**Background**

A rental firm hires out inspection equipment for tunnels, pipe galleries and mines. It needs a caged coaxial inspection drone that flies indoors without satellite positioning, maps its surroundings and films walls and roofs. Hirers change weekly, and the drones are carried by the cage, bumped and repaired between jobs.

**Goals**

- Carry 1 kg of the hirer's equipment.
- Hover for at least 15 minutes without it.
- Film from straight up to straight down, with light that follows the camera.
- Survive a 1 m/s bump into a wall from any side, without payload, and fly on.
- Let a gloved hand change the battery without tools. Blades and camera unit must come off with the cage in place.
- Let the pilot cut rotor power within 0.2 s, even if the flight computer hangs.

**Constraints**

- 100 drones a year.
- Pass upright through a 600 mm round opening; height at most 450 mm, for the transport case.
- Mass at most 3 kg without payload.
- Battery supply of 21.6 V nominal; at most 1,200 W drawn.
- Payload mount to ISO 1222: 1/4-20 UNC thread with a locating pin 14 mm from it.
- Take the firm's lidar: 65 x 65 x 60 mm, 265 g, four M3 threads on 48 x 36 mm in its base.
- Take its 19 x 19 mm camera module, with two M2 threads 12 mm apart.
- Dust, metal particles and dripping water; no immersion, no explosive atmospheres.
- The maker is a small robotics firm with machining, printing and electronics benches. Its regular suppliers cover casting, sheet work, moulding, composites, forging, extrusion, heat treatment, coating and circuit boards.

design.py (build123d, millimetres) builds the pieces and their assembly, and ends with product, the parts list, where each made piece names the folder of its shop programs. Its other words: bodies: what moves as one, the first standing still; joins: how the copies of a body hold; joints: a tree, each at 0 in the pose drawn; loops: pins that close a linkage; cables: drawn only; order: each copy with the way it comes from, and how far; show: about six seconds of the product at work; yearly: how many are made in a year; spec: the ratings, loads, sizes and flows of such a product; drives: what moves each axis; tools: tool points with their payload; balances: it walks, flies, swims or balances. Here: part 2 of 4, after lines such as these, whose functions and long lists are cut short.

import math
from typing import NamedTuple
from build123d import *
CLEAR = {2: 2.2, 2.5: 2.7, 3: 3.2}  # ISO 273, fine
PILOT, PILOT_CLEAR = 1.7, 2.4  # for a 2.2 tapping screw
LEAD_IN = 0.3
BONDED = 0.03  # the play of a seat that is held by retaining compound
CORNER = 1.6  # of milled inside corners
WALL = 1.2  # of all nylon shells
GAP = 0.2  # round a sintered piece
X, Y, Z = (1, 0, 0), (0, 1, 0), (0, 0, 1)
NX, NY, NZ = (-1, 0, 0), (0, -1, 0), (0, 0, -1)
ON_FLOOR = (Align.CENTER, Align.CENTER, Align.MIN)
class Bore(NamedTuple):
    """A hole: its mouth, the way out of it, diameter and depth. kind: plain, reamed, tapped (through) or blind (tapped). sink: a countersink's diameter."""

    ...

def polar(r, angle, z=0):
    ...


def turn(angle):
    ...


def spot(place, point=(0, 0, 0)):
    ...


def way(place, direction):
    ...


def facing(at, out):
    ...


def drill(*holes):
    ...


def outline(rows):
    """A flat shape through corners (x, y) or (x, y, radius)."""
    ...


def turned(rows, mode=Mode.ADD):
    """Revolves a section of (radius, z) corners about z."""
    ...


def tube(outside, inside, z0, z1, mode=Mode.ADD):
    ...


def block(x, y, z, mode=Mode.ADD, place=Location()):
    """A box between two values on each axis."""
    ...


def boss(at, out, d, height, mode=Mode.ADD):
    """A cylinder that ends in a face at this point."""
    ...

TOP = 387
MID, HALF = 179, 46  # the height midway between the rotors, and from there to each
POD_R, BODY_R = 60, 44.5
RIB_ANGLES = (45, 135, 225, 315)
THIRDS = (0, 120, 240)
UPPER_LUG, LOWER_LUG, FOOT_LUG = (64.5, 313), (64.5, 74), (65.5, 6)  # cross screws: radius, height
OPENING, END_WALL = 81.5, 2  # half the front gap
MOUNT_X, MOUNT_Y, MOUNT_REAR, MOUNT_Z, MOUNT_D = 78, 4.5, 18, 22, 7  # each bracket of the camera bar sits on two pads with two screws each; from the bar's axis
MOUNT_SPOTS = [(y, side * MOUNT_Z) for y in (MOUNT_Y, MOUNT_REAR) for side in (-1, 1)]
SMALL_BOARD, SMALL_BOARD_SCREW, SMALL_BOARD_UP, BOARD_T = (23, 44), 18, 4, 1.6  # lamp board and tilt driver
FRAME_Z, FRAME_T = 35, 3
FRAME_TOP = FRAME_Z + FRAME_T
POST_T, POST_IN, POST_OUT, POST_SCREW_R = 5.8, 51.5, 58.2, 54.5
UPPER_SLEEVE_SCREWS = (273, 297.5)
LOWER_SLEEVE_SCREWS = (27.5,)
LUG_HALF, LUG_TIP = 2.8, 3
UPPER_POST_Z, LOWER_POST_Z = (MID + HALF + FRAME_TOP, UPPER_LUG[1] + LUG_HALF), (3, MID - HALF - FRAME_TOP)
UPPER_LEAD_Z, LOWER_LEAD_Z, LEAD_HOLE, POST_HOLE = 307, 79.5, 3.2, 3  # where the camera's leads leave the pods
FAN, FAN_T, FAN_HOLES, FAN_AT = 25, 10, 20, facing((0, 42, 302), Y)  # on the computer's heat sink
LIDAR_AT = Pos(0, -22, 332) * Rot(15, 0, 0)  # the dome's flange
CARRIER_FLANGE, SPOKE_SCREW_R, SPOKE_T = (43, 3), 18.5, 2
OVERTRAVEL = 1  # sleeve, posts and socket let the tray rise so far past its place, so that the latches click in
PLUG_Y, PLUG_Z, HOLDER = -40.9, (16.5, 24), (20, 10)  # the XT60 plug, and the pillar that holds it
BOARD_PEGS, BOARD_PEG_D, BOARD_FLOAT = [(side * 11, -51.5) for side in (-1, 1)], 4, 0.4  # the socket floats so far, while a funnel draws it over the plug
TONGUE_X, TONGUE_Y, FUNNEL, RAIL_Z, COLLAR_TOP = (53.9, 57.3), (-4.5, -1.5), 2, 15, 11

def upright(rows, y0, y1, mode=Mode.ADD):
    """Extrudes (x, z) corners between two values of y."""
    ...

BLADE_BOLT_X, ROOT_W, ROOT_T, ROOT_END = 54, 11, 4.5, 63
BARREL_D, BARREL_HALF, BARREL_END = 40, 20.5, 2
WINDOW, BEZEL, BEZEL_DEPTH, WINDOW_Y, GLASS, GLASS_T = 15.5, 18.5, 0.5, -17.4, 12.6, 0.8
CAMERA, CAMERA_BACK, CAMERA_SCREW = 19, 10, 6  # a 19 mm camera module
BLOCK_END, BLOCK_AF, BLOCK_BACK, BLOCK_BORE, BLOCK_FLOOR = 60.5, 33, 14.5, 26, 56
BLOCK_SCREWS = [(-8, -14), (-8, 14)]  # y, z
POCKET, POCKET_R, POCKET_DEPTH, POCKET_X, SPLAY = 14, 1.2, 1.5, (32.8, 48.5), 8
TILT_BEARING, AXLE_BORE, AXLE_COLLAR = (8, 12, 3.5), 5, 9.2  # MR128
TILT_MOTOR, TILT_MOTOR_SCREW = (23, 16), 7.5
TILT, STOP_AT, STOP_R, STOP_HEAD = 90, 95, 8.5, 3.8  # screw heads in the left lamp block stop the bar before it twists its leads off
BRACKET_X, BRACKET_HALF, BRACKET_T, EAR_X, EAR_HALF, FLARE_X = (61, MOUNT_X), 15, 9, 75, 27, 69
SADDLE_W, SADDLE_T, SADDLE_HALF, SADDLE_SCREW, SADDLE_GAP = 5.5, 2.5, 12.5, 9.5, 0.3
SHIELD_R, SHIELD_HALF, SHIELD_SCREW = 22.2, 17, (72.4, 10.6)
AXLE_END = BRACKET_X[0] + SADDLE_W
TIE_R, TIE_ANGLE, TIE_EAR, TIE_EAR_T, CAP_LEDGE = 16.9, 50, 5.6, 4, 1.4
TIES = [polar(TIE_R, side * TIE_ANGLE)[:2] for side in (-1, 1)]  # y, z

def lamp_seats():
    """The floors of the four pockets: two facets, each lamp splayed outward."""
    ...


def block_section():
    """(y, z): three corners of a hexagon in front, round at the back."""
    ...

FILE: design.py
def eared_section():
    """(y, z) at the barrel's end, with an ear for each long screw."""
    with BuildSketch() as section:
        add(block_section())
        for side in (-1, 1):
            with Locations(turn(side * TIE_ANGLE)):
                SlotCenterPoint((TIE_R / 2, 0), (TIE_R, 0), TIE_EAR)
        offset(amount=3)
        offset(amount=-3)
    return section.sketch


BLOCK_HOLES = [Bore((BARREL_HALF, y, z), NX, 2, 5, "blind") for y, z in BLOCK_SCREWS]
EAR_HOLES = [Bore((BARREL_HALF, *TIES[0]), NX, 2.5, TIE_EAR_T, "tapped"), Bore((BARREL_HALF, *TIES[1]), NX, CLEAR[2.5], TIE_EAR_T)]
BLOCK_STOP = Bore((BLOCK_END, STOP_R, 0), X, 2, BLOCK_END - BLOCK_FLOOR, "tapped")
LEAD_CORNER, LEAD_WAY = 5, (-7.3, 9.4)  # where a lamp's leads come up in its pocket, and pass the barrel's end
LAMP_LEADS = [Bore(spot(seat, (-LEAD_CORNER, math.copysign(LEAD_CORNER, seat.position.Z), 0)), way(seat, Z), 2.4, 5) for seat in lamp_seats()]


def make_lamp_block():
    with BuildPart() as lamps:
        extrude(Plane.YZ.offset(BARREL_HALF) * block_section(), BLOCK_END - BARREL_HALF)
        extrude(Plane.YZ.offset(BARREL_HALF) * eared_section(), TIE_EAR_T, dir=X)
        drill(Bore((BARREL_HALF, 0, 0), NX, BLOCK_BORE, BLOCK_FLOOR - BARREL_HALF, sink=BLOCK_BORE + 2 * LEAD_IN))
        drill(Bore((BLOCK_FLOOR, 0, 0), NX, TILT_BEARING[1] + BONDED, TILT_BEARING[2], sink=TILT_BEARING[1] + 2 * LEAD_IN), Bore((BLOCK_END, 0, 0), X, 10.5, 2))
        with BuildSketch(*[Plane(seat) for seat in lamp_seats()]):
            RectangleRounded(POCKET, POCKET, POCKET_R)
        extrude(amount=5, mode=Mode.SUBTRACT)
        drill(*BLOCK_HOLES, *EAR_HOLES, BLOCK_STOP, *LAMP_LEADS)
    return lamps.part


def barrel_face():
    """The pilot and the screw holes for a lamp block, at the +x end."""
    boss((BARREL_HALF + WALL, 0, 0), X, BLOCK_BORE - GAP, WALL)
    drill(Bore((BARREL_HALF + WALL, 0, 0), X, TILT_MOTOR[0] + 0.6, WALL))
    drill(*[Bore((BARREL_HALF, y, z), X, CLEAR[2] + GAP, BARREL_END) for y, z in BLOCK_SCREWS])
    drill(*[Bore((BARREL_HALF, y, z), X, CLEAR[2.5] + GAP, 2 * BARREL_HALF) for y, z in TIES])
    drill(*[Bore((BARREL_HALF + WALL, LEAD_WAY[0], side * LEAD_WAY[1]), X, 3, BARREL_END + WALL) for side in (-1, 1)])


def octagon(width):
    with BuildSketch(Plane.XZ.offset(-WINDOW_Y)) as shape:
        Rectangle(width, width)
        chamfer(shape.vertices(), width / 5)
    return shape.sketch


def make_camera_barrel():
    inside, ledge = BARREL_D / 2 - WALL, BARREL_END - BARREL_HALF
    with BuildPart() as barrel:
        boss((BARREL_HALF, 0, 0), X, BARREL_D, 2 * BARREL_HALF)
        chamfer(barrel.edges().filter_by(GeomType.CIRCLE), 0.7)
        with BuildPart(mode=Mode.SUBTRACT):
            boss((BARREL_HALF - BARREL_END, 0, 0), X, 2 * inside, 2 * BARREL_HALF)
            block((-10.5, 10.5), (-BARREL_D, WINDOW_Y + 2.2), (-15, 15), Mode.SUBTRACT)  # behind the window
            block((-4, 4), (CAMERA_BACK, BARREL_D), (-CAMERA / 2, CAMERA / 2), Mode.SUBTRACT)  # the camera's seat
            revolve(outline([(ledge, inside), (ledge, inside - CAP_LEDGE), (ledge + 1, inside - CAP_LEDGE), (ledge + 5, inside)]), Axis.X, mode=Mode.SUBTRACT)
            for y, z in TIES:  # a tube round each long screw
                boss((ledge, y, z), NX, CLEAR[2.5] + GAP + 2 * WALL, 2 * BARREL_HALF, Mode.SUBTRACT)
        drill(*[Bore((ledge, y, z), NX, 4.4, 3) for y, z in BLOCK_SCREWS])
        extrude(octagon(WINDOW), 4, mode=Mode.SUBTRACT)
        with BuildPart(mode=Mode.SUBTRACT):  # a sunk bezel that follows the barrel's curve
            extrude(octagon(BEZEL), 4)
            boss((BARREL_HALF, 0, 0), X, BARREL_D - 2 * BEZEL_DEPTH, 2 * BARREL_HALF, Mode.SUBTRACT)
        with BuildSketch(Plane.XZ.offset(-WINDOW_Y)):
            RectangleRounded(GLASS + 2 * GAP, GLASS + 2 * GAP, 2.7)
        extrude(amount=-GLASS_T, mode=Mode.SUBTRACT)
        drill(Bore((0, WINDOW_Y, 0), NY, 9, 3))
        for z in (-CAMERA_SCREW, CAMERA_SCREW):
            drill(Bore((0, BARREL_D / 2, z), Y, 4.4, BARREL_D / 2 - CAMERA_BACK - 3), Bore((0, CAMERA_BACK, z), NY, CLEAR[2] + GAP, 3))
        barrel_face()
        drill(*[Bore((BARREL_HALF, y, 0), X, CLEAR[2] + GAP, BARREL_END) for y in (-TILT_MOTOR_SCREW, TILT_MOTOR_SCREW)])
    return barrel.part


def make_barrel_cap():
    """Drawn at the +x end, and fitted at the other."""
    with BuildPart() as cap:
        boss((BARREL_HALF, 0, 0), X, BARREL_D - 2 * WALL - GAP, BARREL_END)
        barrel_face()
        for side in (-1, 1):  # the long screws' holes are open to the rim
            block((0, BARREL_HALF), (TIE_R, BARREL_D), (-1.2, 1.2), Mode.SUBTRACT, Rot(side * TIE_ANGLE, 0, 0))
        drill(Bore((BARREL_HALF, 0, 0), X, 18, BARREL_END))
    return cap.part


SADDLE_X = BRACKET_X[0] + SADDLE_W / 2
BRACKET_SIDE = [(BRACKET_X[0], -BRACKET_HALF), (FLARE_X, -BRACKET_HALF, 3), (EAR_X, -EAR_HALF), (BRACKET_X[1], -EAR_HALF), (BRACKET_X[1], EAR_HALF), (EAR_X, EAR_HALF),
    (FLARE_X, BRACKET_HALF, 3), (BRACKET_X[0], BRACKET_HALF)]
BRACKET_FRONT_HOLES = [Bore((SADDLE_X, 0, side * SADDLE_SCREW), NY, 2, BRACKET_T, "tapped")
    for side in (-1, 1)] + [Bore((SHIELD_SCREW[0], 0, side * SHIELD_SCREW[1]), NY, PILOT_CLEAR, BRACKET_T) for side in (-1, 1)]
BRACKET_SINKS = [Bore((SHIELD_SCREW[0], 0, side * SHIELD_SCREW[1]), NY, 4.5, BRACKET_T - 2) for side in (-1, 1)]
BRACKET_EAR_HOLES = [Bore((EAR_X, y, z), NX, CLEAR[2.5], BRACKET_X[1] - EAR_X) for y, z in MOUNT_SPOTS]
BRACKET_EAR_SINKS = [Bore((FLARE_X, MOUNT_Y, side * MOUNT_Z), NX, 5, EAR_X - FLARE_X) for side in (-1, 1)]
BRACKET_WINDOW, BRACKET_WINDOW_X = 7, AXLE_END + 2.5  # square, and as deep as it is wide
HEEL_END, HEEL_IN = MOUNT_REAR + MOUNT_D / 2, MOUNT_Z - 4  # behind each ear a heel carries the rear screw, against the moment of a bump
BRACKET_LEAD = Bore((BRACKET_X[1], MOUNT_Y, 0), X, 5, 9)


def heel_shapes():
    with BuildSketch(Plane.XZ) as heels:
        with Locations(*[((EAR_X + BRACKET_X[1]) / 2, side * (HEEL_IN + EAR_HALF) / 2) for side in (-1, 1)]):
            Rectangle(BRACKET_X[1] - EAR_X, EAR_HALF - HEEL_IN)
    return heels.sketch


def lead_window():
    with BuildSketch(Plane.XZ) as window:
        with Locations((BRACKET_WINDOW_X, 0)):
            RectangleRounded(BRACKET_WINDOW, BRACKET_WINDOW, CORNER)
    return window.sketch


def make_pivot_bracket():
    with BuildPart() as bracket:
        extrude(Plane.XZ * outline(BRACKET_SIDE), -BRACKET_T)
        extrude(heel_shapes(), HEEL_END, dir=Y)
        extrude(lead_window(), BRACKET_WINDOW, dir=Y, mode=Mode.SUBTRACT)
        drill(Bore((BRACKET_X[0], 0, 0), NX, TILT_BEARING[0], SADDLE_W))
        with Locations((AXLE_END, 0, 0)):
            Sphere(TILT_BEARING[0] / 2, rotation=(0, 90, 0), mode=Mode.SUBTRACT)
        drill(*BRACKET_FRONT_HOLES, *BRACKET_SINKS, *BRACKET_EAR_HOLES, *BRACKET_EAR_SINKS, BRACKET_LEAD)
    return bracket.part


SADDLE_HOLES = [Bore((SADDLE_X, -SADDLE_GAP - SADDLE_T, side * SADDLE_SCREW), NY, CLEAR[2], SADDLE_T) for side in (-1, 1)]


def saddle_section():
    with BuildSketch() as section:
        Circle(TILT_BEARING[0] / 2 + SADDLE_T)
        Rectangle(2 * (SADDLE_GAP + SADDLE_T), 2 * SADDLE_HALF)
        fillet(section.vertices().filter_by(lambda v: 1 < abs(v.Y) < SADDLE_HALF - 1), CORNER)
        Circle(TILT_BEARING[0] / 2, mode=Mode.SUBTRACT)
        with Locations((-SADDLE_GAP, 0)):
            Rectangle(20, 3 * SADDLE_HALF, align=(Align.MIN, Align.CENTER), mode=Mode.SUBTRACT)
    return section.sketch


def make_saddle_cap():
    with BuildPart() as saddle:
        extrude(Plane.YZ.offset(BRACKET_X[0]) * saddle_section(), SADDLE_W)
        drill(*SADDLE_HOLES)
    return saddle.part


def make_back_shield():
    with BuildPart() as shield:
        boss((BRACKET_X[0] + WALL, 0, 0), X, 2 * (SHIELD_R + WALL), 2 * (BRACKET_X[0] + WALL))
        boss((BRACKET_X[0], 0, 0), X, 2 * SHIELD_R, 2 * BRACKET_X[0], Mode.SUBTRACT)
        block((-OPENING, OPENING), (BRACKET_T, 30), (-SHIELD_HALF, SHIELD_HALF), Mode.INTERSECT)
        for end in (-1, 1):
            block((end * BRACKET_X[0], end * (EAR_X + 1)), (BRACKET_T, BRACKET_T + 2), (-BRACKET_HALF, BRACKET_HALF))
            for side in (-1, 1):
                at = (end * SHIELD_SCREW[0], BRACKET_T, side * SHIELD_SCREW[1])
                boss(at, NY, 5.5, 5.5)
                block((end * BRACKET_X[0], at[0]), (BRACKET_T, BRACKET_T + 5.5), (at[2] - 0.75, at[2] + 0.75))
                drill(Bore(at, NY, PILOT, 5.5))
    return shield.part


def axle_section(flange, x0, x1):
    """(radius, z) along the tilt axis, from the flange at the inner end; the collar bears on the bearing's inner ring."""
    r = TILT_BEARING[0] / 2 - 0.01
    head = [(flange / 2, x0), (flange / 2, x1), (AXLE_COLLAR / 2, x1)]
    return head + [(AXLE_COLLAR / 2, BLOCK_FLOOR), (r, BLOCK_FLOOR), (r, AXLE_END - LEAD_IN), (r - LEAD_IN, AXLE_END)]


MOTOR_END = BARREL_HALF + TILT_MOTOR[1]
STOP_FLANGE = (22, BLOCK_FLOOR - 6.5, BLOCK_FLOOR - 2.5)
STOP_ANGLE = STOP_AT + 2 * math.degrees(math.asin(STOP_HEAD / 2 / STOP_R))
AXLE_STOPS = [Bore(polar(STOP_R, 90 + side * STOP_ANGLE, STOP_FLANGE[2]), Z, 2, STOP_FLANGE[2] - STOP_FLANGE[1], "tapped") for side in (-1, 1)]
MOTOR_AXLE, IDLER_AXLE = axle_section(20, MOTOR_END, MOTOR_END + 2), axle_section(*STOP_FLANGE)
MOTOR_AXLE_HOLES = [Bore((0, side * TILT_MOTOR_SCREW, MOTOR_END), NZ, CLEAR[2], 2) for side in (-1, 1)]


def make_motor_axle():
    with BuildPart() as axle:
        turned([(AXLE_BORE / 2, MOTOR_END), *MOTOR_AXLE, (AXLE_BORE / 2, AXLE_END)])
        drill(*MOTOR_AXLE_HOLES)
    return axle.part


def make_idler_axle():
    with BuildPart() as axle:
        turned([(AXLE_BORE / 2, IDLER_AXLE[0][1]), *IDLER_AXLE, (AXLE_BORE / 2, AXLE_END)])
        drill(*AXLE_STOPS)
    return axle.part


# ---------------------------------------------------------------- mast and motors

MAST_D, MAST_BORE, MAST_END = 11.97, 10, 45  # bearings and swashplates slide on it; it ends this far beyond each rotor's plane
MAST_HALF = HALF + MAST_END
ROTOR_BEARING = (12, 21, 5)  # 6801
ROTOR_SEAT = ROTOR_BEARING[1] + BONDED
HUB_HALF, SHIM_T = 5, 0.5  # the shim is picked, in steps of 0.1, to take up the bearings' end play
CIRCLIP_Z, CIRCLIP_T, CIRCLIP_GROOVE, CIRCLIP_SLOT = HUB_HALF + SHIM_T, 1, 11.5, 1.1  # DIN 471
MAST_SCREW_Z, MAST_SCREW_ANGLES, WIRE_WINDOW = 41.5, (80, 200, 320), 8
DOG_D, DOG_L, DOG_HOLE = 2, 0.75, 2.05  # ISO 4028 M3: each frame's first screw and both of the carrier's stand in holes of the mast, and clock them
STATOR, STATOR_BORE, STATOR_SCREW_R, END_TURNS = (60, 10), 18, 12.5, 3
MAGNET_SEAT = STATOR[0] + 7
MAGNET_RING = (MAGNET_SEAT - 0.05, STATOR[0] + 1, 12)
CARRIER_D, CARRIER_HALF, CARRIER_NOSE, CARRIER_SCREW_Z = 31, 9, 14.6, 5.5
CARRIER_CORE, CARRIER_ARM, WINDOW_ANGLES = 19, 6, (90, 270)
STATOR_Z = CARRIER_HALF - HALF
BELL_Z = STATOR_Z + STATOR[1] + END_TURNS + 1  # its underside, and its bearing's
BELL_TOP, BELL_D, HUB_PILOT, HUB_FLANGE, HUB_SCREW_R, HUB_SCREW_ANGLE = BELL_Z + 6, MAGNET_SEAT + 2, 18, (36, 2.5), 15, 45
MAGNET_Z = STATOR_Z + (STATOR[1] - MAGNET_RING[2]) / 2
TURNED_OVER = Rot(0, 180, 0)
HEADS = [Pos(0, 0, MID + HALF), Pos(0, 0, MID - HALF) * TURNED_OVER]

FRAME_DOG = facing(polar(MAST_D / 2, MAST_SCREW_ANGLES[0], MAST_SCREW_Z), polar(1, MAST_SCREW_ANGLES[0]))
DOGS = [Pos(0, 0, -MID) * head * FRAME_DOG for head in HEADS] + [facing((MAST_D / 2, 0, side * CARRIER_SCREW_Z), X) for side in (-1, 1)]
MAST_HOLES = [Bore((0, MAST_D / 2, 0), Y, WIRE_WINDOW, MAST_D), *[Bore(spot(dog), way(dog, Z), DOG_HOLE, 2) for dog in DOGS]]


def make_mast():
    r, groove = MAST_D / 2, HALF + CIRCLIP_Z + CIRCLIP_T - CIRCLIP_SLOT
    half = [(r, groove), (CIRCLIP_GROOVE / 2, groove), (CIRCLIP_GROOVE / 2, groove + CIRCLIP_SLOT), (r, groove + CIRCLIP_SLOT), (r, MAST_HALF - LEAD_IN),
        (r - LEAD_IN, MAST_HALF), (MAST_BORE / 2 + LEAD_IN, MAST_HALF), (MAST_BORE / 2, MAST_HALF - LEAD_IN)]
    with BuildPart() as mast:
        turned(half + [(x, -z) for x, z in half[::-1]])
        drill(*MAST_HOLES)
    return mast.part


CARRIER_END = HALF + BELL_Z
CARRIER_OUTSIDE = [(CARRIER_NOSE / 2, CARRIER_END), (CARRIER_NOSE / 2, CARRIER_HALF + 6), (STATOR_BORE / 2 - 0.02 - LEAD_IN, CARRIER_HALF + 6),
    (STATOR_BORE / 2 - 0.02, CARRIER_HALF + 6 - LEAD_IN), (STATOR_BORE / 2 - 0.02, CARRIER_HALF), (CARRIER_D / 2, CARRIER_HALF), (CARRIER_D / 2, CARRIER_FLANGE[1] / 2),
    (CARRIER_FLANGE[0] / 2, CARRIER_FLANGE[1] / 2)]
CARRIER_BORE = 12
CARRIER_END_HOLES = [Bore(polar(STATOR_SCREW_R, a, CARRIER_HALF), Z, 3, 2 * CARRIER_HALF, "tapped")
    for a in RIB_ANGLES] + [Bore(polar(SPOKE_SCREW_R, a, CARRIER_FLANGE[1] / 2), Z, 2, CARRIER_FLANGE[1], "tapped") for a in RIB_ANGLES]
CARRIER_SIDE_HOLES = [Bore((CARRIER_CORE / 2, 0, side * CARRIER_SCREW_Z), X, 3, CARRIER_CORE / 2 - 5.7, "tapped") for side in (-1, 1)]
CARRIER_WINDOWS = [Bore(polar(CARRIER_CORE / 2 + 2, a), polar(1, a), WIRE_WINDOW, CARRIER_CORE / 2 - 1) for a in WINDOW_ANGLES]


def carrier_star():
    """An arm for each stator screw; the leads lie between the arms."""
    with BuildSketch() as star:
        Circle(CARRIER_CORE / 2)
        with PolarLocations(0, 4, RIB_ANGLES[0]):
            Rectangle(CARRIER_FLANGE[0] / 2 + 1, CARRIER_ARM, align=(Align.MIN, Align.CENTER))
        fillet(inside_corners(star, CARRIER_CORE / 2), 3.2)
    return star.sketch


def make_stator_carrier():
    half = [(CARRIER_BORE / 2, CARRIER_END - LEAD_IN), (CARRIER_BORE / 2 + LEAD_IN, CARRIER_END), *CARRIER_OUTSIDE]
    with BuildPart() as carrier:
        turned(half + [(r, -z) for r, z in half[::-1]])
        extrude(carrier_star(), CARRIER_END, both=True, mode=Mode.INTERSECT)
        drill(*CARRIER_END_HOLES, *CARRIER_SIDE_HOLES, *CARRIER_WINDOWS)
    return carrier.part


BELL_SKIRT, BELL_WEB, SEAT_R = MAGNET_Z + MAGNET_RING[2], BELL_Z + 2, MAGNET_SEAT / 2
BELL_OUTSIDE = [(HUB_FLANGE[0] / 2, BELL_TOP), (HUB_FLANGE[0] / 2 + 1, BELL_WEB), (BELL_D / 2 - 0.8, BELL_WEB), (BELL_D / 2, BELL_WEB - 0.8),
    (BELL_D / 2, BELL_SKIRT - 4)]
BELL_INSIDE = [(SEAT_R + LEAD_IN, BELL_SKIRT - 4), (SEAT_R, BELL_SKIRT - 4 + LEAD_IN), (SEAT_R, BELL_SKIRT), (SEAT_R - 0.6, BELL_SKIRT), (SEAT_R - 0.6, BELL_Z),
    (ROTOR_SEAT / 2 + LEAD_IN, BELL_Z), (ROTOR_SEAT / 2, BELL_Z + LEAD_IN), (ROTOR_SEAT / 2, BELL_Z + ROTOR_BEARING[2]), (HUB_PILOT / 2, BELL_Z + ROTOR_BEARING[2]),
    (HUB_PILOT / 2, BELL_TOP)]
BELL_THREADS = [Bore(polar(HUB_SCREW_R, HUB_SCREW_ANGLE + a, BELL_TOP), Z, 2.5, BELL_TOP - BELL_Z, "tapped") for a in THIRDS]
BELL_VENTS = [Bore(polar(26, a, BELL_WEB), Z, 11, 2) for a in range(0, 360, 30)]
BELL_VENTS += [Bore(polar(HUB_SCREW_R - 0.5, HUB_SCREW_ANGLE + a, BELL_TOP), Z, 5, BELL_TOP - BELL_Z) for a in range(0, 360, 30) if a % 120]
BELL_HOLES = BELL_THREADS + BELL_VENTS


def make_motor_bell():
    with BuildPart() as bell:
        turned(BELL_OUTSIDE + BELL_INSIDE)
        drill(*BELL_HOLES)
    return bell.part


# ---------------------------------------------------------------- rotor head
# The blade lies along x.

NECK, HUB_D, HUB_ARM, HUB_ARM_W = (16, 13), 25, 20.5, 10
# A spindle's eye hangs on a level pin, a greased flapping hinge, so the damper takes the flapping moment and the eye only the blade's pull.
# The eye's flanks in the hub's slot and its end on the slot's floor line its hole up with the pin
SPINDLE_D, SPINDLE_IN, SPINDLE_PIN, SPINDLE_PIN_D, SPINDLE_BLEND = 3.99, 11.5, 14.2, 2.5, 1
PIN_SEAT = SPINDLE_PIN_D - 0.02  # reamed under size, so that every pin is tight in the hub
SPINDLE_EYE, EYE_CROWN, HUB_SLOT = (4.95, 6.4, 5), 0.5, (5, 6.8)  # width, diameter and length; its end falls away so that it can rock
DAMPER = (7, 3)
GRIP_BEARING, THRUST_BEARING, THRUST_SHIM, SLEEVE_L, SPACER = (4, 8, 3), (4, 8, 3.5), 0.3, 6, (5.2, 4.1, 2)  # MR84 and F4-8
GRIP_X, GRIP_R, GRIP_FLAT, GRIP_BAND, GRIP_RAIL, FORK_X, FORK_GAP, GRIP_LIP = (21.5, 60), 6.5, 5.25, (29, 37.5), (8, 3.5), 47.5, 4.6, 6.6
GRIP_BLEND, FORK_ROUND = 2, 1
BEARINGS_X = (HUB_ARM + SPACER[2], HUB_ARM + SPACER[2] + GRIP_BEARING[2] + SLEEVE_L)
THRUST_X = BEARINGS_X[1] + GRIP_BEARING[2] + THRUST_SHIM
SPINDLE_END = THRUST_X + THRUST_BEARING[2]
ARM_T, ARM_SCREWS = 3, (40.5, 45)
BALL_D, BALL_NECK, BALL_TOP, LINK_L, LINK_END = 4.75, 3, 2.4, 18, 8.2  # a link ball: from its middle to its seat and to the screw's head
PITCH_BALL = (19, GRIP_RAIL[0] + ARM_T + BALL_NECK)
SWASH_Z = LINK_L
DRIVER_ANGLE, DRIVER_PIVOT, DRIVER_L, DRIVER_RISE, DRIVER_BALL = 70, 16.5, 13, 20, 23.5
DRIVER_W, DRIVER_T, DRIVER_LUG, DRIVER_EYE, PIN_D, PIN_RUN = 12, 4.6, (19, 6), 4, 2, 2.05
WEIGHT_ANGLES, WEIGHT_R, WEIGHT = (DRIVER_ANGLE + 120, DRIVER_ANGLE + 240), (21, 22), (11, CLEAR[2], 4.5)  # two brass discs balance the one driver
KNEE = (DRIVER_PIVOT + DRIVER_L * math.cos(math.radians(DRIVER_RISE)), 0, DRIVER_L * math.sin(math.radians(DRIVER_RISE)))

HUB_BLANK = [(NECK[1] / 2, BELL_TOP - 0.8), (HUB_PILOT / 2 - 0.02 - LEAD_IN, BELL_TOP - 0.8), (HUB_PILOT / 2 - 0.02, BELL_TOP - 0.8 + LEAD_IN),
    (HUB_PILOT / 2 - 0.02, BELL_TOP), (HUB_FLANGE[0] / 2, BELL_TOP), (HUB_FLANGE[0] / 2, BELL_TOP + HUB_FLANGE[1]), (NECK[0] / 2, BELL_TOP + HUB_FLANGE[1]),
    (NECK[0] / 2, -HUB_HALF)]
HUB_INSIDE = [(ROTOR_SEAT / 2 + LEAD_IN, HUB_HALF), (ROTOR_SEAT / 2, HUB_HALF - LEAD_IN), (ROTOR_SEAT / 2, 0), (9, 0), (9, -1), (NECK[1] / 2, -1)]
HUB_PIN_HOLES = [Bore(spot(turn(a), (SPINDLE_PIN, HUB_ARM_W / 2, 0)), way(turn(a), Y), PIN_SEAT, HUB_ARM_W, "reamed", SPINDLE_PIN_D + 2 * LEAD_IN) for a in THIRDS]
HUB_WEIGHT_HOLES = [Bore(polar(r, a, HUB_HALF), Z, 2, 2 * HUB_HALF, "tapped") for r, a in zip(WEIGHT_R, WEIGHT_ANGLES)]
HUB_FLANGE_HOLES = [Bore(polar(HUB_SCREW_R, HUB_SCREW_ANGLE + a, BELL_TOP), NZ, CLEAR[2.5], HUB_FLANGE[1]) for a in THIRDS]
HUB_SOCKETS = [Bore(polar(HUB_ARM, a), polar(1, a), *DAMPER, sink=DAMPER[0] + 2 * LEAD_IN) for a in THIRDS]
HUB_SLOT_FLOOR = SPINDLE_IN - 0.1
HUB_PIVOT = Bore(spot(turn(DRIVER_ANGLE), (DRIVER_PIVOT, -DRIVER_LUG[1] / 2, 0)), way(turn(DRIVER_ANGLE), NY), PIN_RUN, DRIVER_LUG[1], "reamed")


def inside_corners(sketch, radius):
    """The corners of a sketch that lie on a circle about its origin."""
    return [v for v in sketch.vertices() if abs(math.hypot(v.X, v.Y) - radius) < 0.001 and len([e
        for e in sketch.edges() if e.geom_type == GeomType.LINE and e.distance_to(v) < 0.001])]


def hub_star():
    with BuildSketch() as star:
        Circle(HUB_D / 2)
        with PolarLocations(0, 3):
            Rectangle(HUB_ARM, HUB_ARM_W, align=(Align.MIN, Align.CENTER))
        with Locations(turn(DRIVER_ANGLE)):
            Rectangle(*DRIVER_LUG, align=(Align.MIN, Align.CENTER))
        for r, a in zip(WEIGHT_R, WEIGHT_ANGLES):
            with Locations(turn(a)):
                SlotCenterPoint((r / 2, 0), (r, 0), 5)
        fillet(inside_corners(star, HUB_D / 2), CORNER)
    return star.sketch


def hub_slot(angle):
    with BuildSketch(Plane(polar(HUB_SLOT_FLOOR, angle), x_dir=Z, z_dir=polar(1, angle))) as slot:
        SlotOverall(*HUB_SLOT[::-1])
    return slot.sketch


def make_hub():
    with BuildPart() as hub:
        extrude(hub_star(), HUB_HALF, both=True)
        turned([*HUB_BLANK, (NECK[1] / 2, -HUB_HALF)])
        turned([(0, HUB_HALF), *HUB_INSIDE, (NECK[1] / 2, -HUB_HALF), (0, -HUB_HALF)], Mode.SUBTRACT)
        for a in THIRDS:
            extrude(hub_slot(a), HUB_ARM - HUB_SLOT_FLOOR, dir=polar(1, a), mode=Mode.SUBTRACT)
        drill(*HUB_SOCKETS, *HUB_PIN_HOLES, *HUB_WEIGHT_HOLES, *HUB_FLANGE_HOLES, HUB_PIVOT)
    return hub.part


def make_balance_weight():
    with BuildPart() as weight:
        tube(*WEIGHT[:2], 0, WEIGHT[2])
    return weight.part


SPINDLE_L = SPINDLE_END - SPINDLE_IN
SPINDLE_THREAD = Bore((0, 0, SPINDLE_L), Z, 2.5, 5.5, "blind")
SPINDLE_HOLE = Bore((0, SPINDLE_EYE[0] / 2, SPINDLE_PIN - SPINDLE_IN), Y, SPINDLE_PIN_D + 0.05, SPINDLE_EYE[0], "reamed", SPINDLE_PIN_D + 2 * LEAD_IN)
SPINDLE_OUTSIDE = [(1, 0), (SPINDLE_EYE[1] / 2, EYE_CROWN), (SPINDLE_EYE[1] / 2, SPINDLE_EYE[2]), (SPINDLE_D / 2, SPINDLE_EYE[2], SPINDLE_BLEND),
    (SPINDLE_D / 2, SPINDLE_L - 0.2), (SPINDLE_D / 2 - 0.2, SPINDLE_L)]


def eye_shape():
    with BuildSketch() as eye:
        SlotOverall(SPINDLE_EYE[1] - 0.2, SPINDLE_EYE[0])
    return eye.sketch


def make_spindle():
    with BuildPart() as spindle:
        turned([(0, 0), *SPINDLE_OUTSIDE, (0, SPINDLE_L)])
        extrude(eye_shape(), SPINDLE_L, mode=Mode.INTERSECT)
        drill(SPINDLE_THREAD, SPINDLE_HOLE)
    return spindle.part


SLEEVE = (GRIP_BEARING[1] - 0.1, 6.5, SLEEVE_L)


def make_spindle_spacer():
    with BuildPart() as spacer:
        tube(*SPACER[:2], 0, SPACER[2])
    return spacer.part


def make_bearing_sleeve():
    with BuildPart() as sleeve:
        tube(*SLEEVE[:2], 0, SLEEVE[2])
    return sleeve.part


GRIP_BORE = Bore((GRIP_X[1], 0, 0), X, GRIP_BEARING[1], GRIP_X[1] - BEARINGS_X[0], "reamed", GRIP_BEARING[1] + 2 * LEAD_IN)
GRIP_MOUTH = Bore((GRIP_X[0], 0, 0), NX, GRIP_LIP, 2)
GRIP_ARM_HOLES = [Bore((x, GRIP_RAIL[0], 0), Y, 2, 4.5, "tapped") for x in ARM_SCREWS]
GRIP_BOLT = Bore((BLADE_BOLT_X, 0, GRIP_FLAT), Z, 3.1, 2 * GRIP_FLAT)


def grip_section():
    """(y, z): a barrel, drawn out to a flat for the pitch arm."""
    reach = math.hypot(*GRIP_RAIL)
    y, z, _ = polar(GRIP_R, math.degrees(math.atan2(GRIP_RAIL[1], GRIP_RAIL[0]) + math.acos(GRIP_R / reach)))
    with BuildSketch() as section:
        with BuildLine():
            Polyline((y, -z), (GRIP_RAIL[0], -GRIP_RAIL[1]), GRIP_RAIL, (y, z))
            ThreePointArc((y, z), (-GRIP_R, 0), (y, -z))
        make_face()
    return section.sketch


def grip_side():
    """(x, z): flat above and below but for a band round the bearings, and forked for the blade."""
    rise = GRIP_FLAT + GRIP_BLEND + 0.5
    top = [(GRIP_X[0], GRIP_FLAT), (GRIP_BAND[0], GRIP_FLAT, GRIP_BLEND), (GRIP_BAND[0], rise), (GRIP_BAND[1], rise), (GRIP_BAND[1], GRIP_FLAT, GRIP_BLEND),
        (GRIP_X[1], GRIP_FLAT), (GRIP_X[1], FORK_GAP / 2), (FORK_X, FORK_GAP / 2, FORK_ROUND)]
    return outline(top + [(x, -z, *r) for x, z, *r in top[::-1]])


def make_blade_grip():
    with BuildPart() as grip:
        extrude(Plane.YZ.offset(GRIP_X[0]) * grip_section(), GRIP_X[1] - GRIP_X[0])
        extrude(Plane.XZ * grip_side(), 10, both=True, mode=Mode.INTERSECT)
        drill(GRIP_BORE, GRIP_MOUTH, *GRIP_ARM_HOLES, GRIP_BOLT)
    return grip.part


ARM_HOLES = [Bore((x, 0, ARM_T), Z, CLEAR[2], ARM_T) for x in ARM_SCREWS] + [Bore((PITCH_BALL[0], 0, ARM_T), Z, 2, ARM_T, "tapped")]


def arm_shape():
    x0, x1, wide = PITCH_BALL[0] - 2.7, ARM_SCREWS[1] + 2.7, GRIP_RAIL[1]
    return outline([(x0, -2.7, 2.5), (29, -2.7), (33, -wide), (x1, -wide, 2), (x1, wide, 2), (33, wide), (29, 2.7), (x0, 2.7, 2.5)])


def make_pitch_arm():
    with BuildPart() as arm:
        extrude(arm_shape(), ARM_T)
        drill(*ARM_HOLES)
    return arm.part


DRIVER_HOLES = [Bore((x, DRIVER_W / 2, 0), Y, PIN_D + BONDED, DRIVER_W, "reamed") for x in (0, DRIVER_L)]
DRIVER_MOUTHS = [Bore((x, -DRIVER_W / 2, 0), NY, PIN_D + BONDED, 1, sink=PIN_D + 2 * LEAD_IN) for x in (0, DRIVER_L)]  # where the pins go in
DRIVER_FORKS = [((-DRIVER_T, 6.3), DRIVER_LUG[1] + 0.1), ((DRIVER_L - 4, DRIVER_L + DRIVER_T), DRIVER_EYE + 0.1)]  # along x, and their width


def driver_side():
    with BuildSketch(Plane.XZ) as side:
        with Locations((DRIVER_L / 2, 0)):
            SlotCenterToCenter(DRIVER_L, DRIVER_T)
    return side.sketch


def make_driver_arm():
    with BuildPart() as arm:
        extrude(driver_side(), DRIVER_W / 2, both=True)
        for x, width in DRIVER_FORKS:
            block(x, (-width / 2, width / 2), (-DRIVER_T, DRIVER_T), Mode.SUBTRACT)
        drill(*DRIVER_HOLES, *DRIVER_MOUTHS)
    return arm.part


# ---------------------------------------------------------------- swashplate and servos

SWASH_BEARING, SPHERE = (25, 32, 4), (18, 22, 10, 7)  # 6705; a GE12 spherical bearing: ball, outside, both widths
TURNING_SEAT, STILL_NOSE, SPHERE_SEAT = SWASH_BEARING[1] + BONDED, SWASH_BEARING[0] - BONDED, SPHERE[1] + BONDED
TURNING_D, TURNING_HALF, TURNING_LIP, LUG_W, LUG_END = 35, 3, 30, 6, 3
STILL_Z, STILL_T, STILL_D, STILL_BORE = 26.5, 5, 28, 20
SERVO_BALL, HORN_L, SERVO_TRAVEL = (20, -8), 8, 22
SERVO_CASE, SERVO_AXIS, SERVO_UP, SERVO_EARS, SERVO_EAR_T, SERVO_HOLES = (22.8, 12.2, 22.7), 6.1, 6.8, 32.3, 2.5, 27.8  # a 23 x 12 micro servo
HORN_FACE = 14.8  # above the underside of the servo's ears
SERVO_AT = Pos(SERVO_BALL[0] + HORN_L, SERVO_BALL[1] + BALL_NECK + HORN_FACE, STILL_Z + LINK_L) * Rot(90, 0, 0)
SERVO_MID = SERVO_AXIS - SERVO_CASE[0] / 2
MOUNT_SCREWS, MOUNT_BACK = [(SERVO_AT.position.X + SERVO_MID + side * 14, 18) for side in (-1, 1)], 21
STAY_DROP = 0.6  # the stay's ball sits so far below the servos' balls, since its eye rises under a spoke of the frame
STAY_ANGLE, STAY_BALLS = 35, [(20, 0, STILL_Z - STAY_DROP), (20, 47, 30.5)]  # the stay keeps the still ring from turning
STAY_POST, STAY_SCREWS = (2, 6, 27.5), (5, 10)  # where it starts along x, its width and its underside
FRAME_RING, FRAME_HUB, FRAME_LIP = (44.5, 51), 18, MAST_BORE + 0.5
DECK_R, DECK_ANGLES, BRACKET_ANGLES = 48, (30, 90, 150, 210, 330), (250, 290)  # the legs of the deck above, and of the power board's bracket below

TURNING_LUGS = [(a, PITCH_BALL[0], PITCH_BALL[1] - BALL_NECK, -1) for a in THIRDS] + [(DRIVER_ANGLE, DRIVER_BALL, BALL_NECK, 1)]  # angle, the ball's seat, and the side on which the lug lies
TURNING_HOLES = [Bore(spot(turn(a), (x, y, 0)), way(turn(a), (0, -side, 0)), 2, LUG_W, "tapped") for a, x, y, side in TURNING_LUGS]


def turning_shape():
    with BuildSketch() as shape:
        Circle(TURNING_D / 2)
        for a, x, y, side in TURNING_LUGS:
            add(turn(a) * outline([(0, y), (x + LUG_END, y, 1), (x + LUG_END, y + side * LUG_W, 1), (0, y + side * LUG_W)]))
        fillet(inside_corners(shape, TURNING_D / 2), CORNER)
    return shape.sketch

def make_turning_ring():
    with BuildPart() as ring:
        extrude(turning_shape(), TURNING_HALF, both=True)
        drill(Bore((0, 0, TURNING_HALF), Z, TURNING_SEAT, TURNING_HALF + SWASH_BEARING[2] / 2, sink=TURNING_SEAT + 2 * LEAD_IN),
            Bore((0, 0, 0), Z, TURNING_LIP, TURNING_HALF))
        drill(*TURNING_HOLES)
    return ring.part


STILL_UP = STILL_Z - SWASH_Z  # the still ring is drawn about the sphere's middle
STILL_OUTSIDE = [(STILL_NOSE / 2 - LEAD_IN, -SPHERE[3] / 2), (STILL_NOSE / 2, LEAD_IN - SPHERE[3] / 2), (STILL_NOSE / 2, SWASH_BEARING[2] / 2),
    (13.5, SWASH_BEARING[2] / 2), (13.5, STILL_UP - STILL_T / 2)]
STILL_INSIDE = [(SPHERE_SEAT / 2 + LEAD_IN, -SPHERE[3] / 2), (SPHERE_SEAT / 2, LEAD_IN - SPHERE[3] / 2), (SPHERE_SEAT / 2, SPHERE[3] / 2),
    (STILL_BORE / 2, SPHERE[3] / 2), (STILL_BORE / 2, STILL_UP + STILL_T / 2)]
STILL_SEAT = SERVO_BALL[1] + BALL_NECK
STILL_HOLES = [Bore(spot(turn(a), (SERVO_BALL[0], STILL_SEAT, STILL_UP)), way(turn(a), NY), 2, STILL_T, "tapped")
    for a in THIRDS] + [Bore(polar(STAY_BALLS[0][0] - BALL_NECK, STAY_ANGLE, STILL_UP - STAY_DROP), polar(1, STAY_ANGLE), 2, 7.5, "tapped")]


def still_shape():
    tip, stay = SERVO_BALL[0] + LUG_END, STAY_BALLS[0][0] - BALL_NECK
    with BuildSketch() as shape:
        Circle(STILL_D / 2)
        for a in THIRDS:
            add(turn(a) * outline([(0, STILL_SEAT), (tip, STILL_SEAT, 1), (tip, STILL_SEAT + STILL_T, 1), (0, STILL_SEAT + STILL_T)]))
        add(turn(STAY_ANGLE) * outline([(0, -2.5), (stay, -2.5), (stay, 2.5), (0, 2.5)]))
        fillet(inside_corners(shape, STILL_D / 2), CORNER)
    return shape.sketch


def make_still_ring():
    low = STILL_UP - STILL_T / 2
    with BuildPart() as ring:
        extrude(Pos(0, 0, low) * still_shape(), STILL_T)
        turned([(0, -SPHERE[3] / 2), *STILL_OUTSIDE, (0, low)])
        turned([(0, -SPHERE[3] / 2), *STILL_INSIDE, (0, low + STILL_T)], Mode.SUBTRACT)
        drill(*STILL_HOLES)
    return ring.part


STAY_SEAT = (STAY_BALLS[1][0] - BALL_NECK, *STAY_BALLS[1][1:])
STAY_POST_HOLES = [Bore((x, STAY_SEAT[1], FRAME_Z), Z, 2, FRAME_Z - STAY_POST[2], "tapped") for x in STAY_SCREWS]
STAY_BALL_HOLE = Bore(STAY_SEAT, X, 2, 3.8, "blind")


def make_stay_post():
    with BuildPart() as post:
        block((STAY_POST[0], STAY_SEAT[0]), (STAY_SEAT[1] - STAY_POST[1] / 2, STAY_SEAT[1] + STAY_POST[1] / 2), (STAY_POST[2], FRAME_Z))
        drill(*STAY_POST_HOLES, STAY_BALL_HOLE)
    return post.part


def make_servo_mount():
    x, y, z = SERVO_AT.position
    x, top = x + SERVO_MID, z + SERVO_CASE[1] / 2 + GAP
    with BuildPart() as mount:
        block((x - 16.5, x + 16.5), (y, MOUNT_BACK), (FRAME_TOP, top + 1.2))
        block((x - SERVO_CASE[0] / 2 - GAP, x + SERVO_CASE[0] / 2 + GAP), (y, MOUNT_BACK), (FRAME_TOP, top), Mode.SUBTRACT)
        drill(*[Bore((x + side * SERVO_HOLES / 2, y, z), NY, PILOT, 6.1) for side in (-1, 1)])
        drill(*[Bore((*at, FRAME_TOP), NZ, PILOT, 7.5) for at in MOUNT_SCREWS])
    return mount.part


FRAME_END = MAST_END + 1
FRAME_HOLES = [Bore(polar(POST_SCREW_R, a, FRAME_TOP), Z, CLEAR[2.5], FRAME_T) for a in RIB_ANGLES]
FRAME_HOLES += [Bore(at, Z, PILOT_CLEAR, FRAME_T) for at in [polar(DECK_R, a, FRAME_TOP) for a in DECK_ANGLES + BRACKET_ANGLES] + [spot(turn(a), (*at, FRAME_TOP)) for a in THIRDS
    for at in MOUNT_SCREWS]]
FRAME_HOLES += [Bore(spot(turn(STAY_ANGLE), (x, STAY_SEAT[1], FRAME_TOP)), Z, CLEAR[2], FRAME_T) for x in STAY_SCREWS]
FRAME_BORE = Bore((0, 0, FRAME_Z), NZ, CARRIER_BORE, MAST_END - FRAME_Z, "reamed", CARRIER_BORE + 2 * LEAD_IN)
FRAME_MOUTH = Bore((0, 0, FRAME_END), Z, FRAME_LIP, 2)
FRAME_MAST_HOLES = [Bore(polar(FRAME_HUB / 2, a, MAST_SCREW_Z), polar(1, a), 3, 3.3, "tapped") for a in MAST_SCREW_ANGLES]


def frame_shape():
    with BuildSketch() as shape:
        Circle(FRAME_RING[1])
        for a in RIB_ANGLES:
            with Locations(turn(a) * Pos(POST_SCREW_R - 3, 0)):
                SlotCenterToCenter(6, 7)
        fillet(inside_corners(shape, FRAME_RING[1]), 3.2)
        with BuildSketch(mode=Mode.SUBTRACT) as windows:
            Circle(FRAME_RING[0])
            Circle(FRAME_HUB / 2 + 2, mode=Mode.SUBTRACT)
            for a in THIRDS:
                for (x, y), reach, width in zip(MOUNT_SCREWS, (1, 1.3), (7, 8)):
                    with Locations(turn(a)):
                        SlotCenterPoint((x * reach / 2, y * reach / 2), (x * reach, y * reach), width, mode=Mode.SUBTRACT)
            offset(amount=-2.1)
            offset(amount=2.1)
    return shape.sketch


def make_pod_frame():
    with BuildPart() as frame:
        extrude(Pos(0, 0, FRAME_Z) * frame_shape(), FRAME_T)
        boss((0, 0, FRAME_END), Z, FRAME_HUB, FRAME_END - FRAME_TOP)
        drill(FRAME_BORE, FRAME_MOUTH, *FRAME_HOLES, *FRAME_MAST_HOLES)
    return frame.part


# ---------------------------------------------------------------- what the pods hide
# The posts lie flat like the ribs.


def lug_rows(lug, reach=LUG_TIP):
    r, z = lug
    return [(POST_OUT, z - LUG_HALF, CORNER), (r + reach, z - LUG_HALF, 1.5), (r + reach, z + LUG_HALF, 1.5), (POST_OUT, z + LUG_HALF, CORNER)]


def post_holes(lugs, ends, screws, lead):
    through = [Bore((r, z, POST_T / 2), Z, 2.5, POST_T, "tapped") for r, z in lugs]
    edge = [Bore((POST_SCREW_R, z, 0), out, d, depth, "blind") for z, out, d, depth in ends]
    edge += [Bore((POST_OUT, z, 0), X, 2, POST_OUT - POST_IN, "tapped") for z in screws] + [Bore((POST_OUT, lead, 0), X, POST_HOLE, POST_OUT - POST_IN)]
    return through, edge


POST_WAIST = POST_IN + 2  # between the end screws
UPPER_POST = [(POST_IN, UPPER_POST_Z[0]), (POST_OUT, UPPER_POST_Z[0]), *lug_rows(UPPER_LUG)[:3], (POST_IN, UPPER_POST_Z[1]), (POST_IN, UPPER_LEAD_Z - 3),
    (POST_WAIST, UPPER_LEAD_Z - 7, 10), (POST_WAIST, UPPER_POST_Z[0] + 15, 10), (POST_IN, UPPER_POST_Z[0] + 11)]
LOWER_POST = [(POST_WAIST, LOWER_POST_Z[0]), (FOOT_LUG[0] + LUG_TIP, LOWER_POST_Z[0], 1.5), *lug_rows(FOOT_LUG)[2:], *lug_rows(LOWER_LUG), (POST_OUT, LOWER_POST_Z[1]),
    (POST_IN, LOWER_POST_Z[1]), (POST_IN, LOWER_LUG[1] - 6), (POST_WAIST, LOWER_LUG[1] - 16, 10)]
UPPER_POST_HOLES = post_holes([UPPER_LUG], [(UPPER_POST_Z[0], NY, 2.5, 5.8), (UPPER_POST_Z[1], Y, 2, 4.5)], UPPER_SLEEVE_SCREWS, UPPER_LEAD_Z)
LOWER_POST_HOLES = post_holes([LOWER_LUG, FOOT_LUG], [(LOWER_POST_Z[1], Y, 2.5, 5.8)], LOWER_SLEEVE_SCREWS, LOWER_LEAD_Z)


def make_upper_post():
    with BuildPart() as post:
        extrude(outline(UPPER_POST), POST_T / 2, both=True)
        drill(*sum(UPPER_POST_HOLES, []))
    return post.part


def make_lower_post():
    with BuildPart() as post:
        extrude(outline(LOWER_POST), POST_T / 2, both=True)
        drill(*sum(LOWER_POST_HOLES, []))
    return post.part


# A skirt and a cross wall make the deck a stiff frame, whose lowest mode lies well above the rotors' 75 Hz.
DECK_Z, DECK_D, DECK_T, DECK_LEG, DECK_SKIRT, DECK_RIB, DECK_WALL = 282.5, 102, 1.2, 7, 6.5, 4.8, 16
LIDAR, LIDAR_CORNER, LIDAR_BASE, LIDAR_SHOULDER = 65, 12, -35, -15
LIDAR_GLAND = (-LIDAR / 2 - 3, 0, LIDAR_BASE + 9)
LIDAR_SCREWS = [(x, y, LIDAR_BASE) for x in (-24, 24) for y in (-18, 18)]  # M3 on 48 x 36
CONTROLLER, CONTROLLER_AT, CONTROLLER_HOLES = (36, 5), (0, -13, DECK_Z + 2), 30.5
CONTROLLER_SOCKETS = 10
CONTROLLER_SCREWS = [(CONTROLLER_AT[0] + i * CONTROLLER_HOLES / 2, CONTROLLER_AT[1] + j * CONTROLLER_HOLES / 2) for i in (-1, 1) for j in (-1, 1)]
COMPUTER, COMPUTER_AT = (56, 38), Location(Plane((0, 28, DECK_Z + 19.5), x_dir=NX, z_dir=Y))
COMPUTER_SCREWS = [(x, y) for x in (-25, 25) for y in (-15.5, 15.5)]
SINK_TOP, FAN_SEAT, FAN_SCREWS = FAN_AT.position.Y - COMPUTER_AT.position.Y, 4, [(i * FAN_HOLES / 2, j * FAN_HOLES / 2) for i in (-1, 1) for j in (-1, 1)]
RADIO, RADIO_AT = (36, 28, 8), Location(Plane((37, -2, DECK_Z + 14), x_dir=Y, z_dir=X))
STOP_RECEIVER, STOP_RECEIVER_AT = (20, 10, 4), Location(Plane((RADIO_AT.position.X - DECK_T, 2, DECK_Z + 8.5), x_dir=Y, z_dir=NX))  # on the other side of the radio's wall
LIDAR_FOOT_T, LIDAR_FOOT_BOSS = 1.5, 5
LIDAR_FOOT_SCREWS = [(side * x, y) for side in (-1, 1) for x, y in (polar(DECK_R, DECK_ANGLES[-1])[:2], (29.5, 18))]  # reached from above with the cap off
DECK_WAYS = [(0, 13.5, 38, 14), (-36, -4, 14, 26), (0, -11, 22, 26), (0, -39, 34, 9), (-14, 36, 18, 14), (14, 36, 18, 14)]  # for leads and air: middle and size


def web(a, b, rows, thick=WALL):
    """An upright wall from one point of the plan toward another; its corners are (distance, z)."""
    along = Vector(*b) - Vector(*a)
    extrude(Plane((*a, 0), x_dir=along, z_dir=along.cross(Vector(Z))) * outline(rows), thick / 2, both=True)


def make_sensor_deck():
    wall_y, wall_x, foot = COMPUTER_AT.position.Y - 3, RADIO_AT.position.X, UPPER_POST_Z[0]
    legs, under, rib = [polar(DECK_R, a)[:2] for a in DECK_ANGLES], DECK_Z - DECK_SKIRT, DECK_Z - DECK_RIB
    span = legs[0][0] - legs[2][0]
    with BuildPart() as deck:
        with BuildSketch(Plane.XY.offset(DECK_Z)):
            Circle(DECK_D / 2)
            for x, y, w, h in DECK_WAYS:
                with Locations((x, y)):
                    RectangleRounded(w, h, 3, mode=Mode.SUBTRACT)
        extrude(amount=-DECK_T)
        tube(2 * DECK_R + WALL, 2 * DECK_R - WALL, under, DECK_Z)
        for a, at in zip(DECK_ANGLES, legs):
            boss((*at, foot), NZ, DECK_LEG, DECK_Z - foot)
            with BuildPart():  # the skirt runs down each leg in a haunch
                tube(2 * DECK_R + WALL, 2 * DECK_R - WALL, foot, under)
                extrude(turn(a) * (Plane.YZ * outline([(-3, foot), (3, foot), (15, under), (-15, under)])), POD_R, dir=polar(1, a), mode=Mode.INTERSECT)
        web(legs[2], legs[0], [(0, rib), (span, rib), (span, DECK_Z + 3), (span - 14, DECK_Z + DECK_WALL), (14, DECK_Z + DECK_WALL), (0, DECK_Z + 3)], 1.5)
        web(legs[3], legs[4], [(0, rib), (span, rib), (span, DECK_Z), (0, DECK_Z)])
        web((0, legs[0][1]), legs[1], [(0, rib), (DECK_R / 2, under), (DECK_R / 2, DECK_Z), (0, DECK_Z)])
        drill(Bore((-9, wall_y + 1, DECK_Z + 9), Y, 8, 4))  # for a lead and its plug
        for side in (-1, 1):  # an upright for each side of the computer, and its gussets
            block((side * 22, side * 29.5), (wall_y - 3, wall_y), (DECK_Z, DECK_Z + COMPUTER[1]))
            web((side * 28.9, wall_y), (side * 28.9, POD_R), [(0, DECK_Z), (14, DECK_Z), (0, DECK_Z + 22)])
            web((side * 28.9, wall_y - 1), (side * 28.9, POD_R), [(0, DECK_Z), (0, rib), (14.3, rib), (14.3, DECK_Z)])
            block((side * 26.5, side * 32.5), (18, wall_y - 1), (rib, DECK_Z))
        for at in LIDAR_FOOT_SCREWS:
            boss((*at, DECK_Z), Z, DECK_LEG, DECK_RIB)
            drill(Bore((*at, DECK_Z), Z, PILOT, 5))
        for at in CONTROLLER_SCREWS:
            boss((*at, CONTROLLER_AT[2]), Z, 5, 5)
            drill(Bore((*at, CONTROLLER_AT[2]), Z, PILOT, 5))
        for at in COMPUTER_SCREWS:
            boss(spot(COMPUTER_AT, (*at, 0)), Y, 5, 3)
            drill(Bore(spot(COMPUTER_AT, (*at, 0)), Y, PILOT, 6))
        block((wall_x - DECK_T, wall_x), (-18, legs[0][1]), (DECK_Z, DECK_Z + 7))  # the radio's wall, and its gusset
        block((wall_x - DECK_T, wall_x), (-18, 14), (DECK_Z, DECK_Z + 20))
        web((wall_x - 8, -17.4), (POD_R, -17.4), [(0, DECK_Z), (0, rib), (15.7, rib), (15.7, DECK_Z), (8, DECK_Z), (8, DECK_Z + 20), (6.8, DECK_Z + 20), (0, DECK_Z + 2)])
        drill(*[Bore((*at, foot), NZ, PILOT, 7.5) for at in legs])
    return deck.part


def make_lidar_foot():
    """A horseshoe round the flight controller, with four leaning pillars; webs join them, and run out to the screws."""
    half = [(19.2, -33.2), (41, -26), (41, -21), (28.5, -21, 2), (28.5, 9, 2), (32.5, 16), (30, 21), (19.2, 16, 2), (19.2, -32.5, 1)]
    with BuildPart() as foot:
        for at in LIDAR_SCREWS:
            boss(spot(LIDAR_AT, at), way(LIDAR_AT, Z), 8.5, 30)
        block((-POD_R, POD_R), (-POD_R, POD_R), (DECK_Z, TOP), Mode.INTERSECT)
        for side in (-1, 1):
            x = side * LIDAR_SCREWS[-1][0]
            web((x, -29), (x, 0), [(0, DECK_Z), (37, DECK_Z), (37, DECK_Z + 19), (0, DECK_Z + 9)])
            web((side * 19, -33.2), (side * 41, -26), [(0, DECK_Z), (23, DECK_Z), (23, DECK_Z + LIDAR_FOOT_BOSS), (18, DECK_Z + 9), (0, DECK_Z + 9)], 1.5)
            web((x, 8), (side * 28, 18), [(0, DECK_Z), (10, DECK_Z), (10, DECK_Z + LIDAR_FOOT_BOSS), (7, DECK_Z + 12), (0, DECK_Z + 19)], 2)
        block((-19.5, 19.5), (-34, -32.5), (DECK_Z, DECK_Z + 9))
        extrude(Pos(0, 0, DECK_Z) * outline(half + [(-x, *rest) for x, *rest in half[::-1]]), LIDAR_FOOT_T, dir=Z)
        for at in LIDAR_FOOT_SCREWS:
            boss((*at, DECK_Z), NZ, DECK_LEG, LIDAR_FOOT_BOSS)
            drill(Bore((*at, DECK_Z + 20), Z, 4.8, 20 - LIDAR_FOOT_BOSS), Bore((*at, DECK_Z + LIDAR_FOOT_BOSS), Z, PILOT_CLEAR, LIDAR_FOOT_BOSS))
        for at in LIDAR_SCREWS:
            drill(Bore(spot(LIDAR_AT, at), way(LIDAR_AT, Z), CLEAR[3] + GAP, 4), Bore(spot(LIDAR_AT * Pos(0, 0, -4), at), way(LIDAR_AT, Z), 6, 23))
    return foot.part


POWER_BOARD, POWER_AT = (64, 54), Location(Plane((0, PLUG_Y - BOARD_T, 53.5), x_dir=NX, z_dir=Y))
POWER_SCREWS = [(x, y) for x in (-28.5, 28.5) for y in (-23.5, 23.5)]
SOCKET_Y, SOCKET_PINS_Y, SOCKET_PITCH = -19, -12, 7.2
SOCKET_AT = POWER_AT * Pos(0, SOCKET_Y, BOARD_T)  # XT60, pointing down
MOTOR_PADS, LEAD_SOCKETS, SWITCH_SOCKET, SOCKET_H = [(x, 23) for x in (-23, -17.5, 17.5, 23)], [(x, 15) for x in (-26.8, -17.8, 18.1)], (10.15, 15), 6
SIGNAL_SOCKET, SIGNAL_SOCKET_H, SUPPLY_SOCKET, SUPPLY_SOCKET_H = (7.3, 22.5), 4.2, (-6.8, 21), 10.9  # of the leads that go up the mast
RUN_SOCKET, LAMP_SOCKET = (3.15, 15), (26.8, 15)  # JST GH, which no servo's or button's PH plug fits
LAMP_IN, LAMP_OUT = (7.5, 1.5), (-7.5, 1.2)  # the lamp board's sockets
BRACKET_LEGS = [spot(HEADS[1], polar(DECK_R, a, FRAME_TOP)) for a in BRACKET_ANGLES]


def make_board_bracket():
    """A frame on two spines, screwed to the pod's frame above and pegged in the sleeve below; it is open behind the wires' solder pads."""
    face, low, high, top = POWER_AT.position.Y - 3, POWER_AT.position.Z - POWER_BOARD[1] / 2, POWER_AT.position.Z + POWER_BOARD[1] / 2, BRACKET_LEGS[0][2]
    half, middle, mouth = POWER_BOARD[0] / 2 - 0.5, PLUG_Y - 2 + HOLDER[1] / 2 + GAP, PLUG_Z[0] - OVERTRAVEL
    with BuildPart() as bracket:
        upright([(-half, low, 3), (half, low, 3), (half, high + 4, 3), (18, high + 5), (18, top), (-18, top), (-18, high + 5), (-half, high + 4, 3)], face - 2, face)
        upright([(6 - half, low + 6, 4), (half - 6, low + 6, 4), (half - 6, high, 1), (6 - half, high, 1)], face - 2, face, Mode.SUBTRACT)
        upright([(-8, high + 5), (8, high + 5), (8, top), (-8, top)], face - 2, face, Mode.SUBTRACT)
        for at in POWER_SCREWS:
            boss(spot(POWER_AT, (*at, 0)), Y, 5.5, 3)
            drill(Bore(spot(POWER_AT, (*at, 0)), Y, PILOT, 5))
        for x, y in BOARD_PEGS:
            spine = [(face, mouth + 5), (face, top), (face - 5, top), (face - 10, top - 25), (face - 10, low + 10), (y - BOARD_PEG_D / 2, mouth + 5)]
            extrude(Plane.YZ.offset(x) * outline(spine), 0.8, both=True)
            block((x - 0.8, x + 0.8), (face, PLUG_Y - 2.5), (mouth + 5, low - 1))
            with Locations((x, y, RAIL_Z - 1.5)):
                Cone(1, BOARD_PEG_D / 2, 2, align=ON_FLOOR)
            boss((x, y, RAIL_Z + 0.5), NZ, BOARD_PEG_D, 10)
        for extra, mode in ((2 * WALL, Mode.ADD), (0, Mode.SUBTRACT)):  # the funnel
            for z, flare in ((mouth, 3), (mouth + 4, 0), (low - 1, 0)):
                with BuildSketch(Plane((0, middle, z))):
                    Rectangle(HOLDER[0] + 2 * GAP + flare + extra, HOLDER[1] + 4 * GAP + flare + extra)
            loft(ruled=True, mode=mode)
        for at in BRACKET_LEGS:
            boss(at, Z, 5.5, top - high - 0.5)
            drill(Bore(at, Z, PILOT, 7.5))
    return bracket.part


def make_power_board():
    with BuildPart() as board:
        with BuildSketch():
            RectangleRounded(*POWER_BOARD, 2)
            with Locations(*POWER_SCREWS):
                Circle(PILOT_CLEAR / 2, mode=Mode.SUBTRACT)
            with Locations(*[(side * SOCKET_PITCH / 2, SOCKET_PINS_Y) for side in (-1, 1)]):
                Circle(2.7 / 2, mode=Mode.SUBTRACT)
            with Locations(*MOTOR_PADS):
                Circle(2.1 / 2, mode=Mode.SUBTRACT)
        extrude(amount=BOARD_T)
    return board.part


def small_board_shape():
    with BuildSketch() as shape:
        RectangleRounded(*SMALL_BOARD, 2)
        with Locations((0, -SMALL_BOARD_SCREW), (0, SMALL_BOARD_SCREW)):
            Circle(PILOT_CLEAR / 2, mode=Mode.SUBTRACT)
    return shape.sketch


def make_lamp_board():
    with BuildPart() as board:
        extrude(small_board_shape(), BOARD_T)
    return board.part


# ---------------------------------------------------------------- bought units


def raceway(size):
    """The inner ring's rim, and how far the balls reach into it."""
    bore, outside, width = size
    return bore + 0.32 * (outside - bore), 0 if size == ROTOR_BEARING else 0.5


def make_inner_ring(size):
    (bore, outside, width), (rim, groove) = size, raceway(size)
    with BuildPart() as ring:
        tube(rim, bore, 0, width)
        if groove:
            tube(rim, rim - groove, width / 3 - 0.02, 2 * width / 3 + 0.02, Mode.SUBTRACT)
    return ring.part


def make_outer_ring(size):
    """With the balls and both shields."""
    (bore, outside, width), (rim, groove) = size, raceway(size)
    land = outside - 0.28 * (outside - bore)
    with BuildPart() as ring:
        tube(outside, land, 0, width)
        tube(land, rim + 0.1, 0.3, width - 0.3)
        tube(land, rim + 0.1 - groove, width / 3, 2 * width / 3)
    return ring.part


def make_ring(outside, inside, height):
    with BuildPart() as ring:
        tube(outside, inside, 0, height)
    return ring.part


def make_grommet(hole, bore, length, oversize=0.1):
    return make_ring(hole + oversize, bore, length)
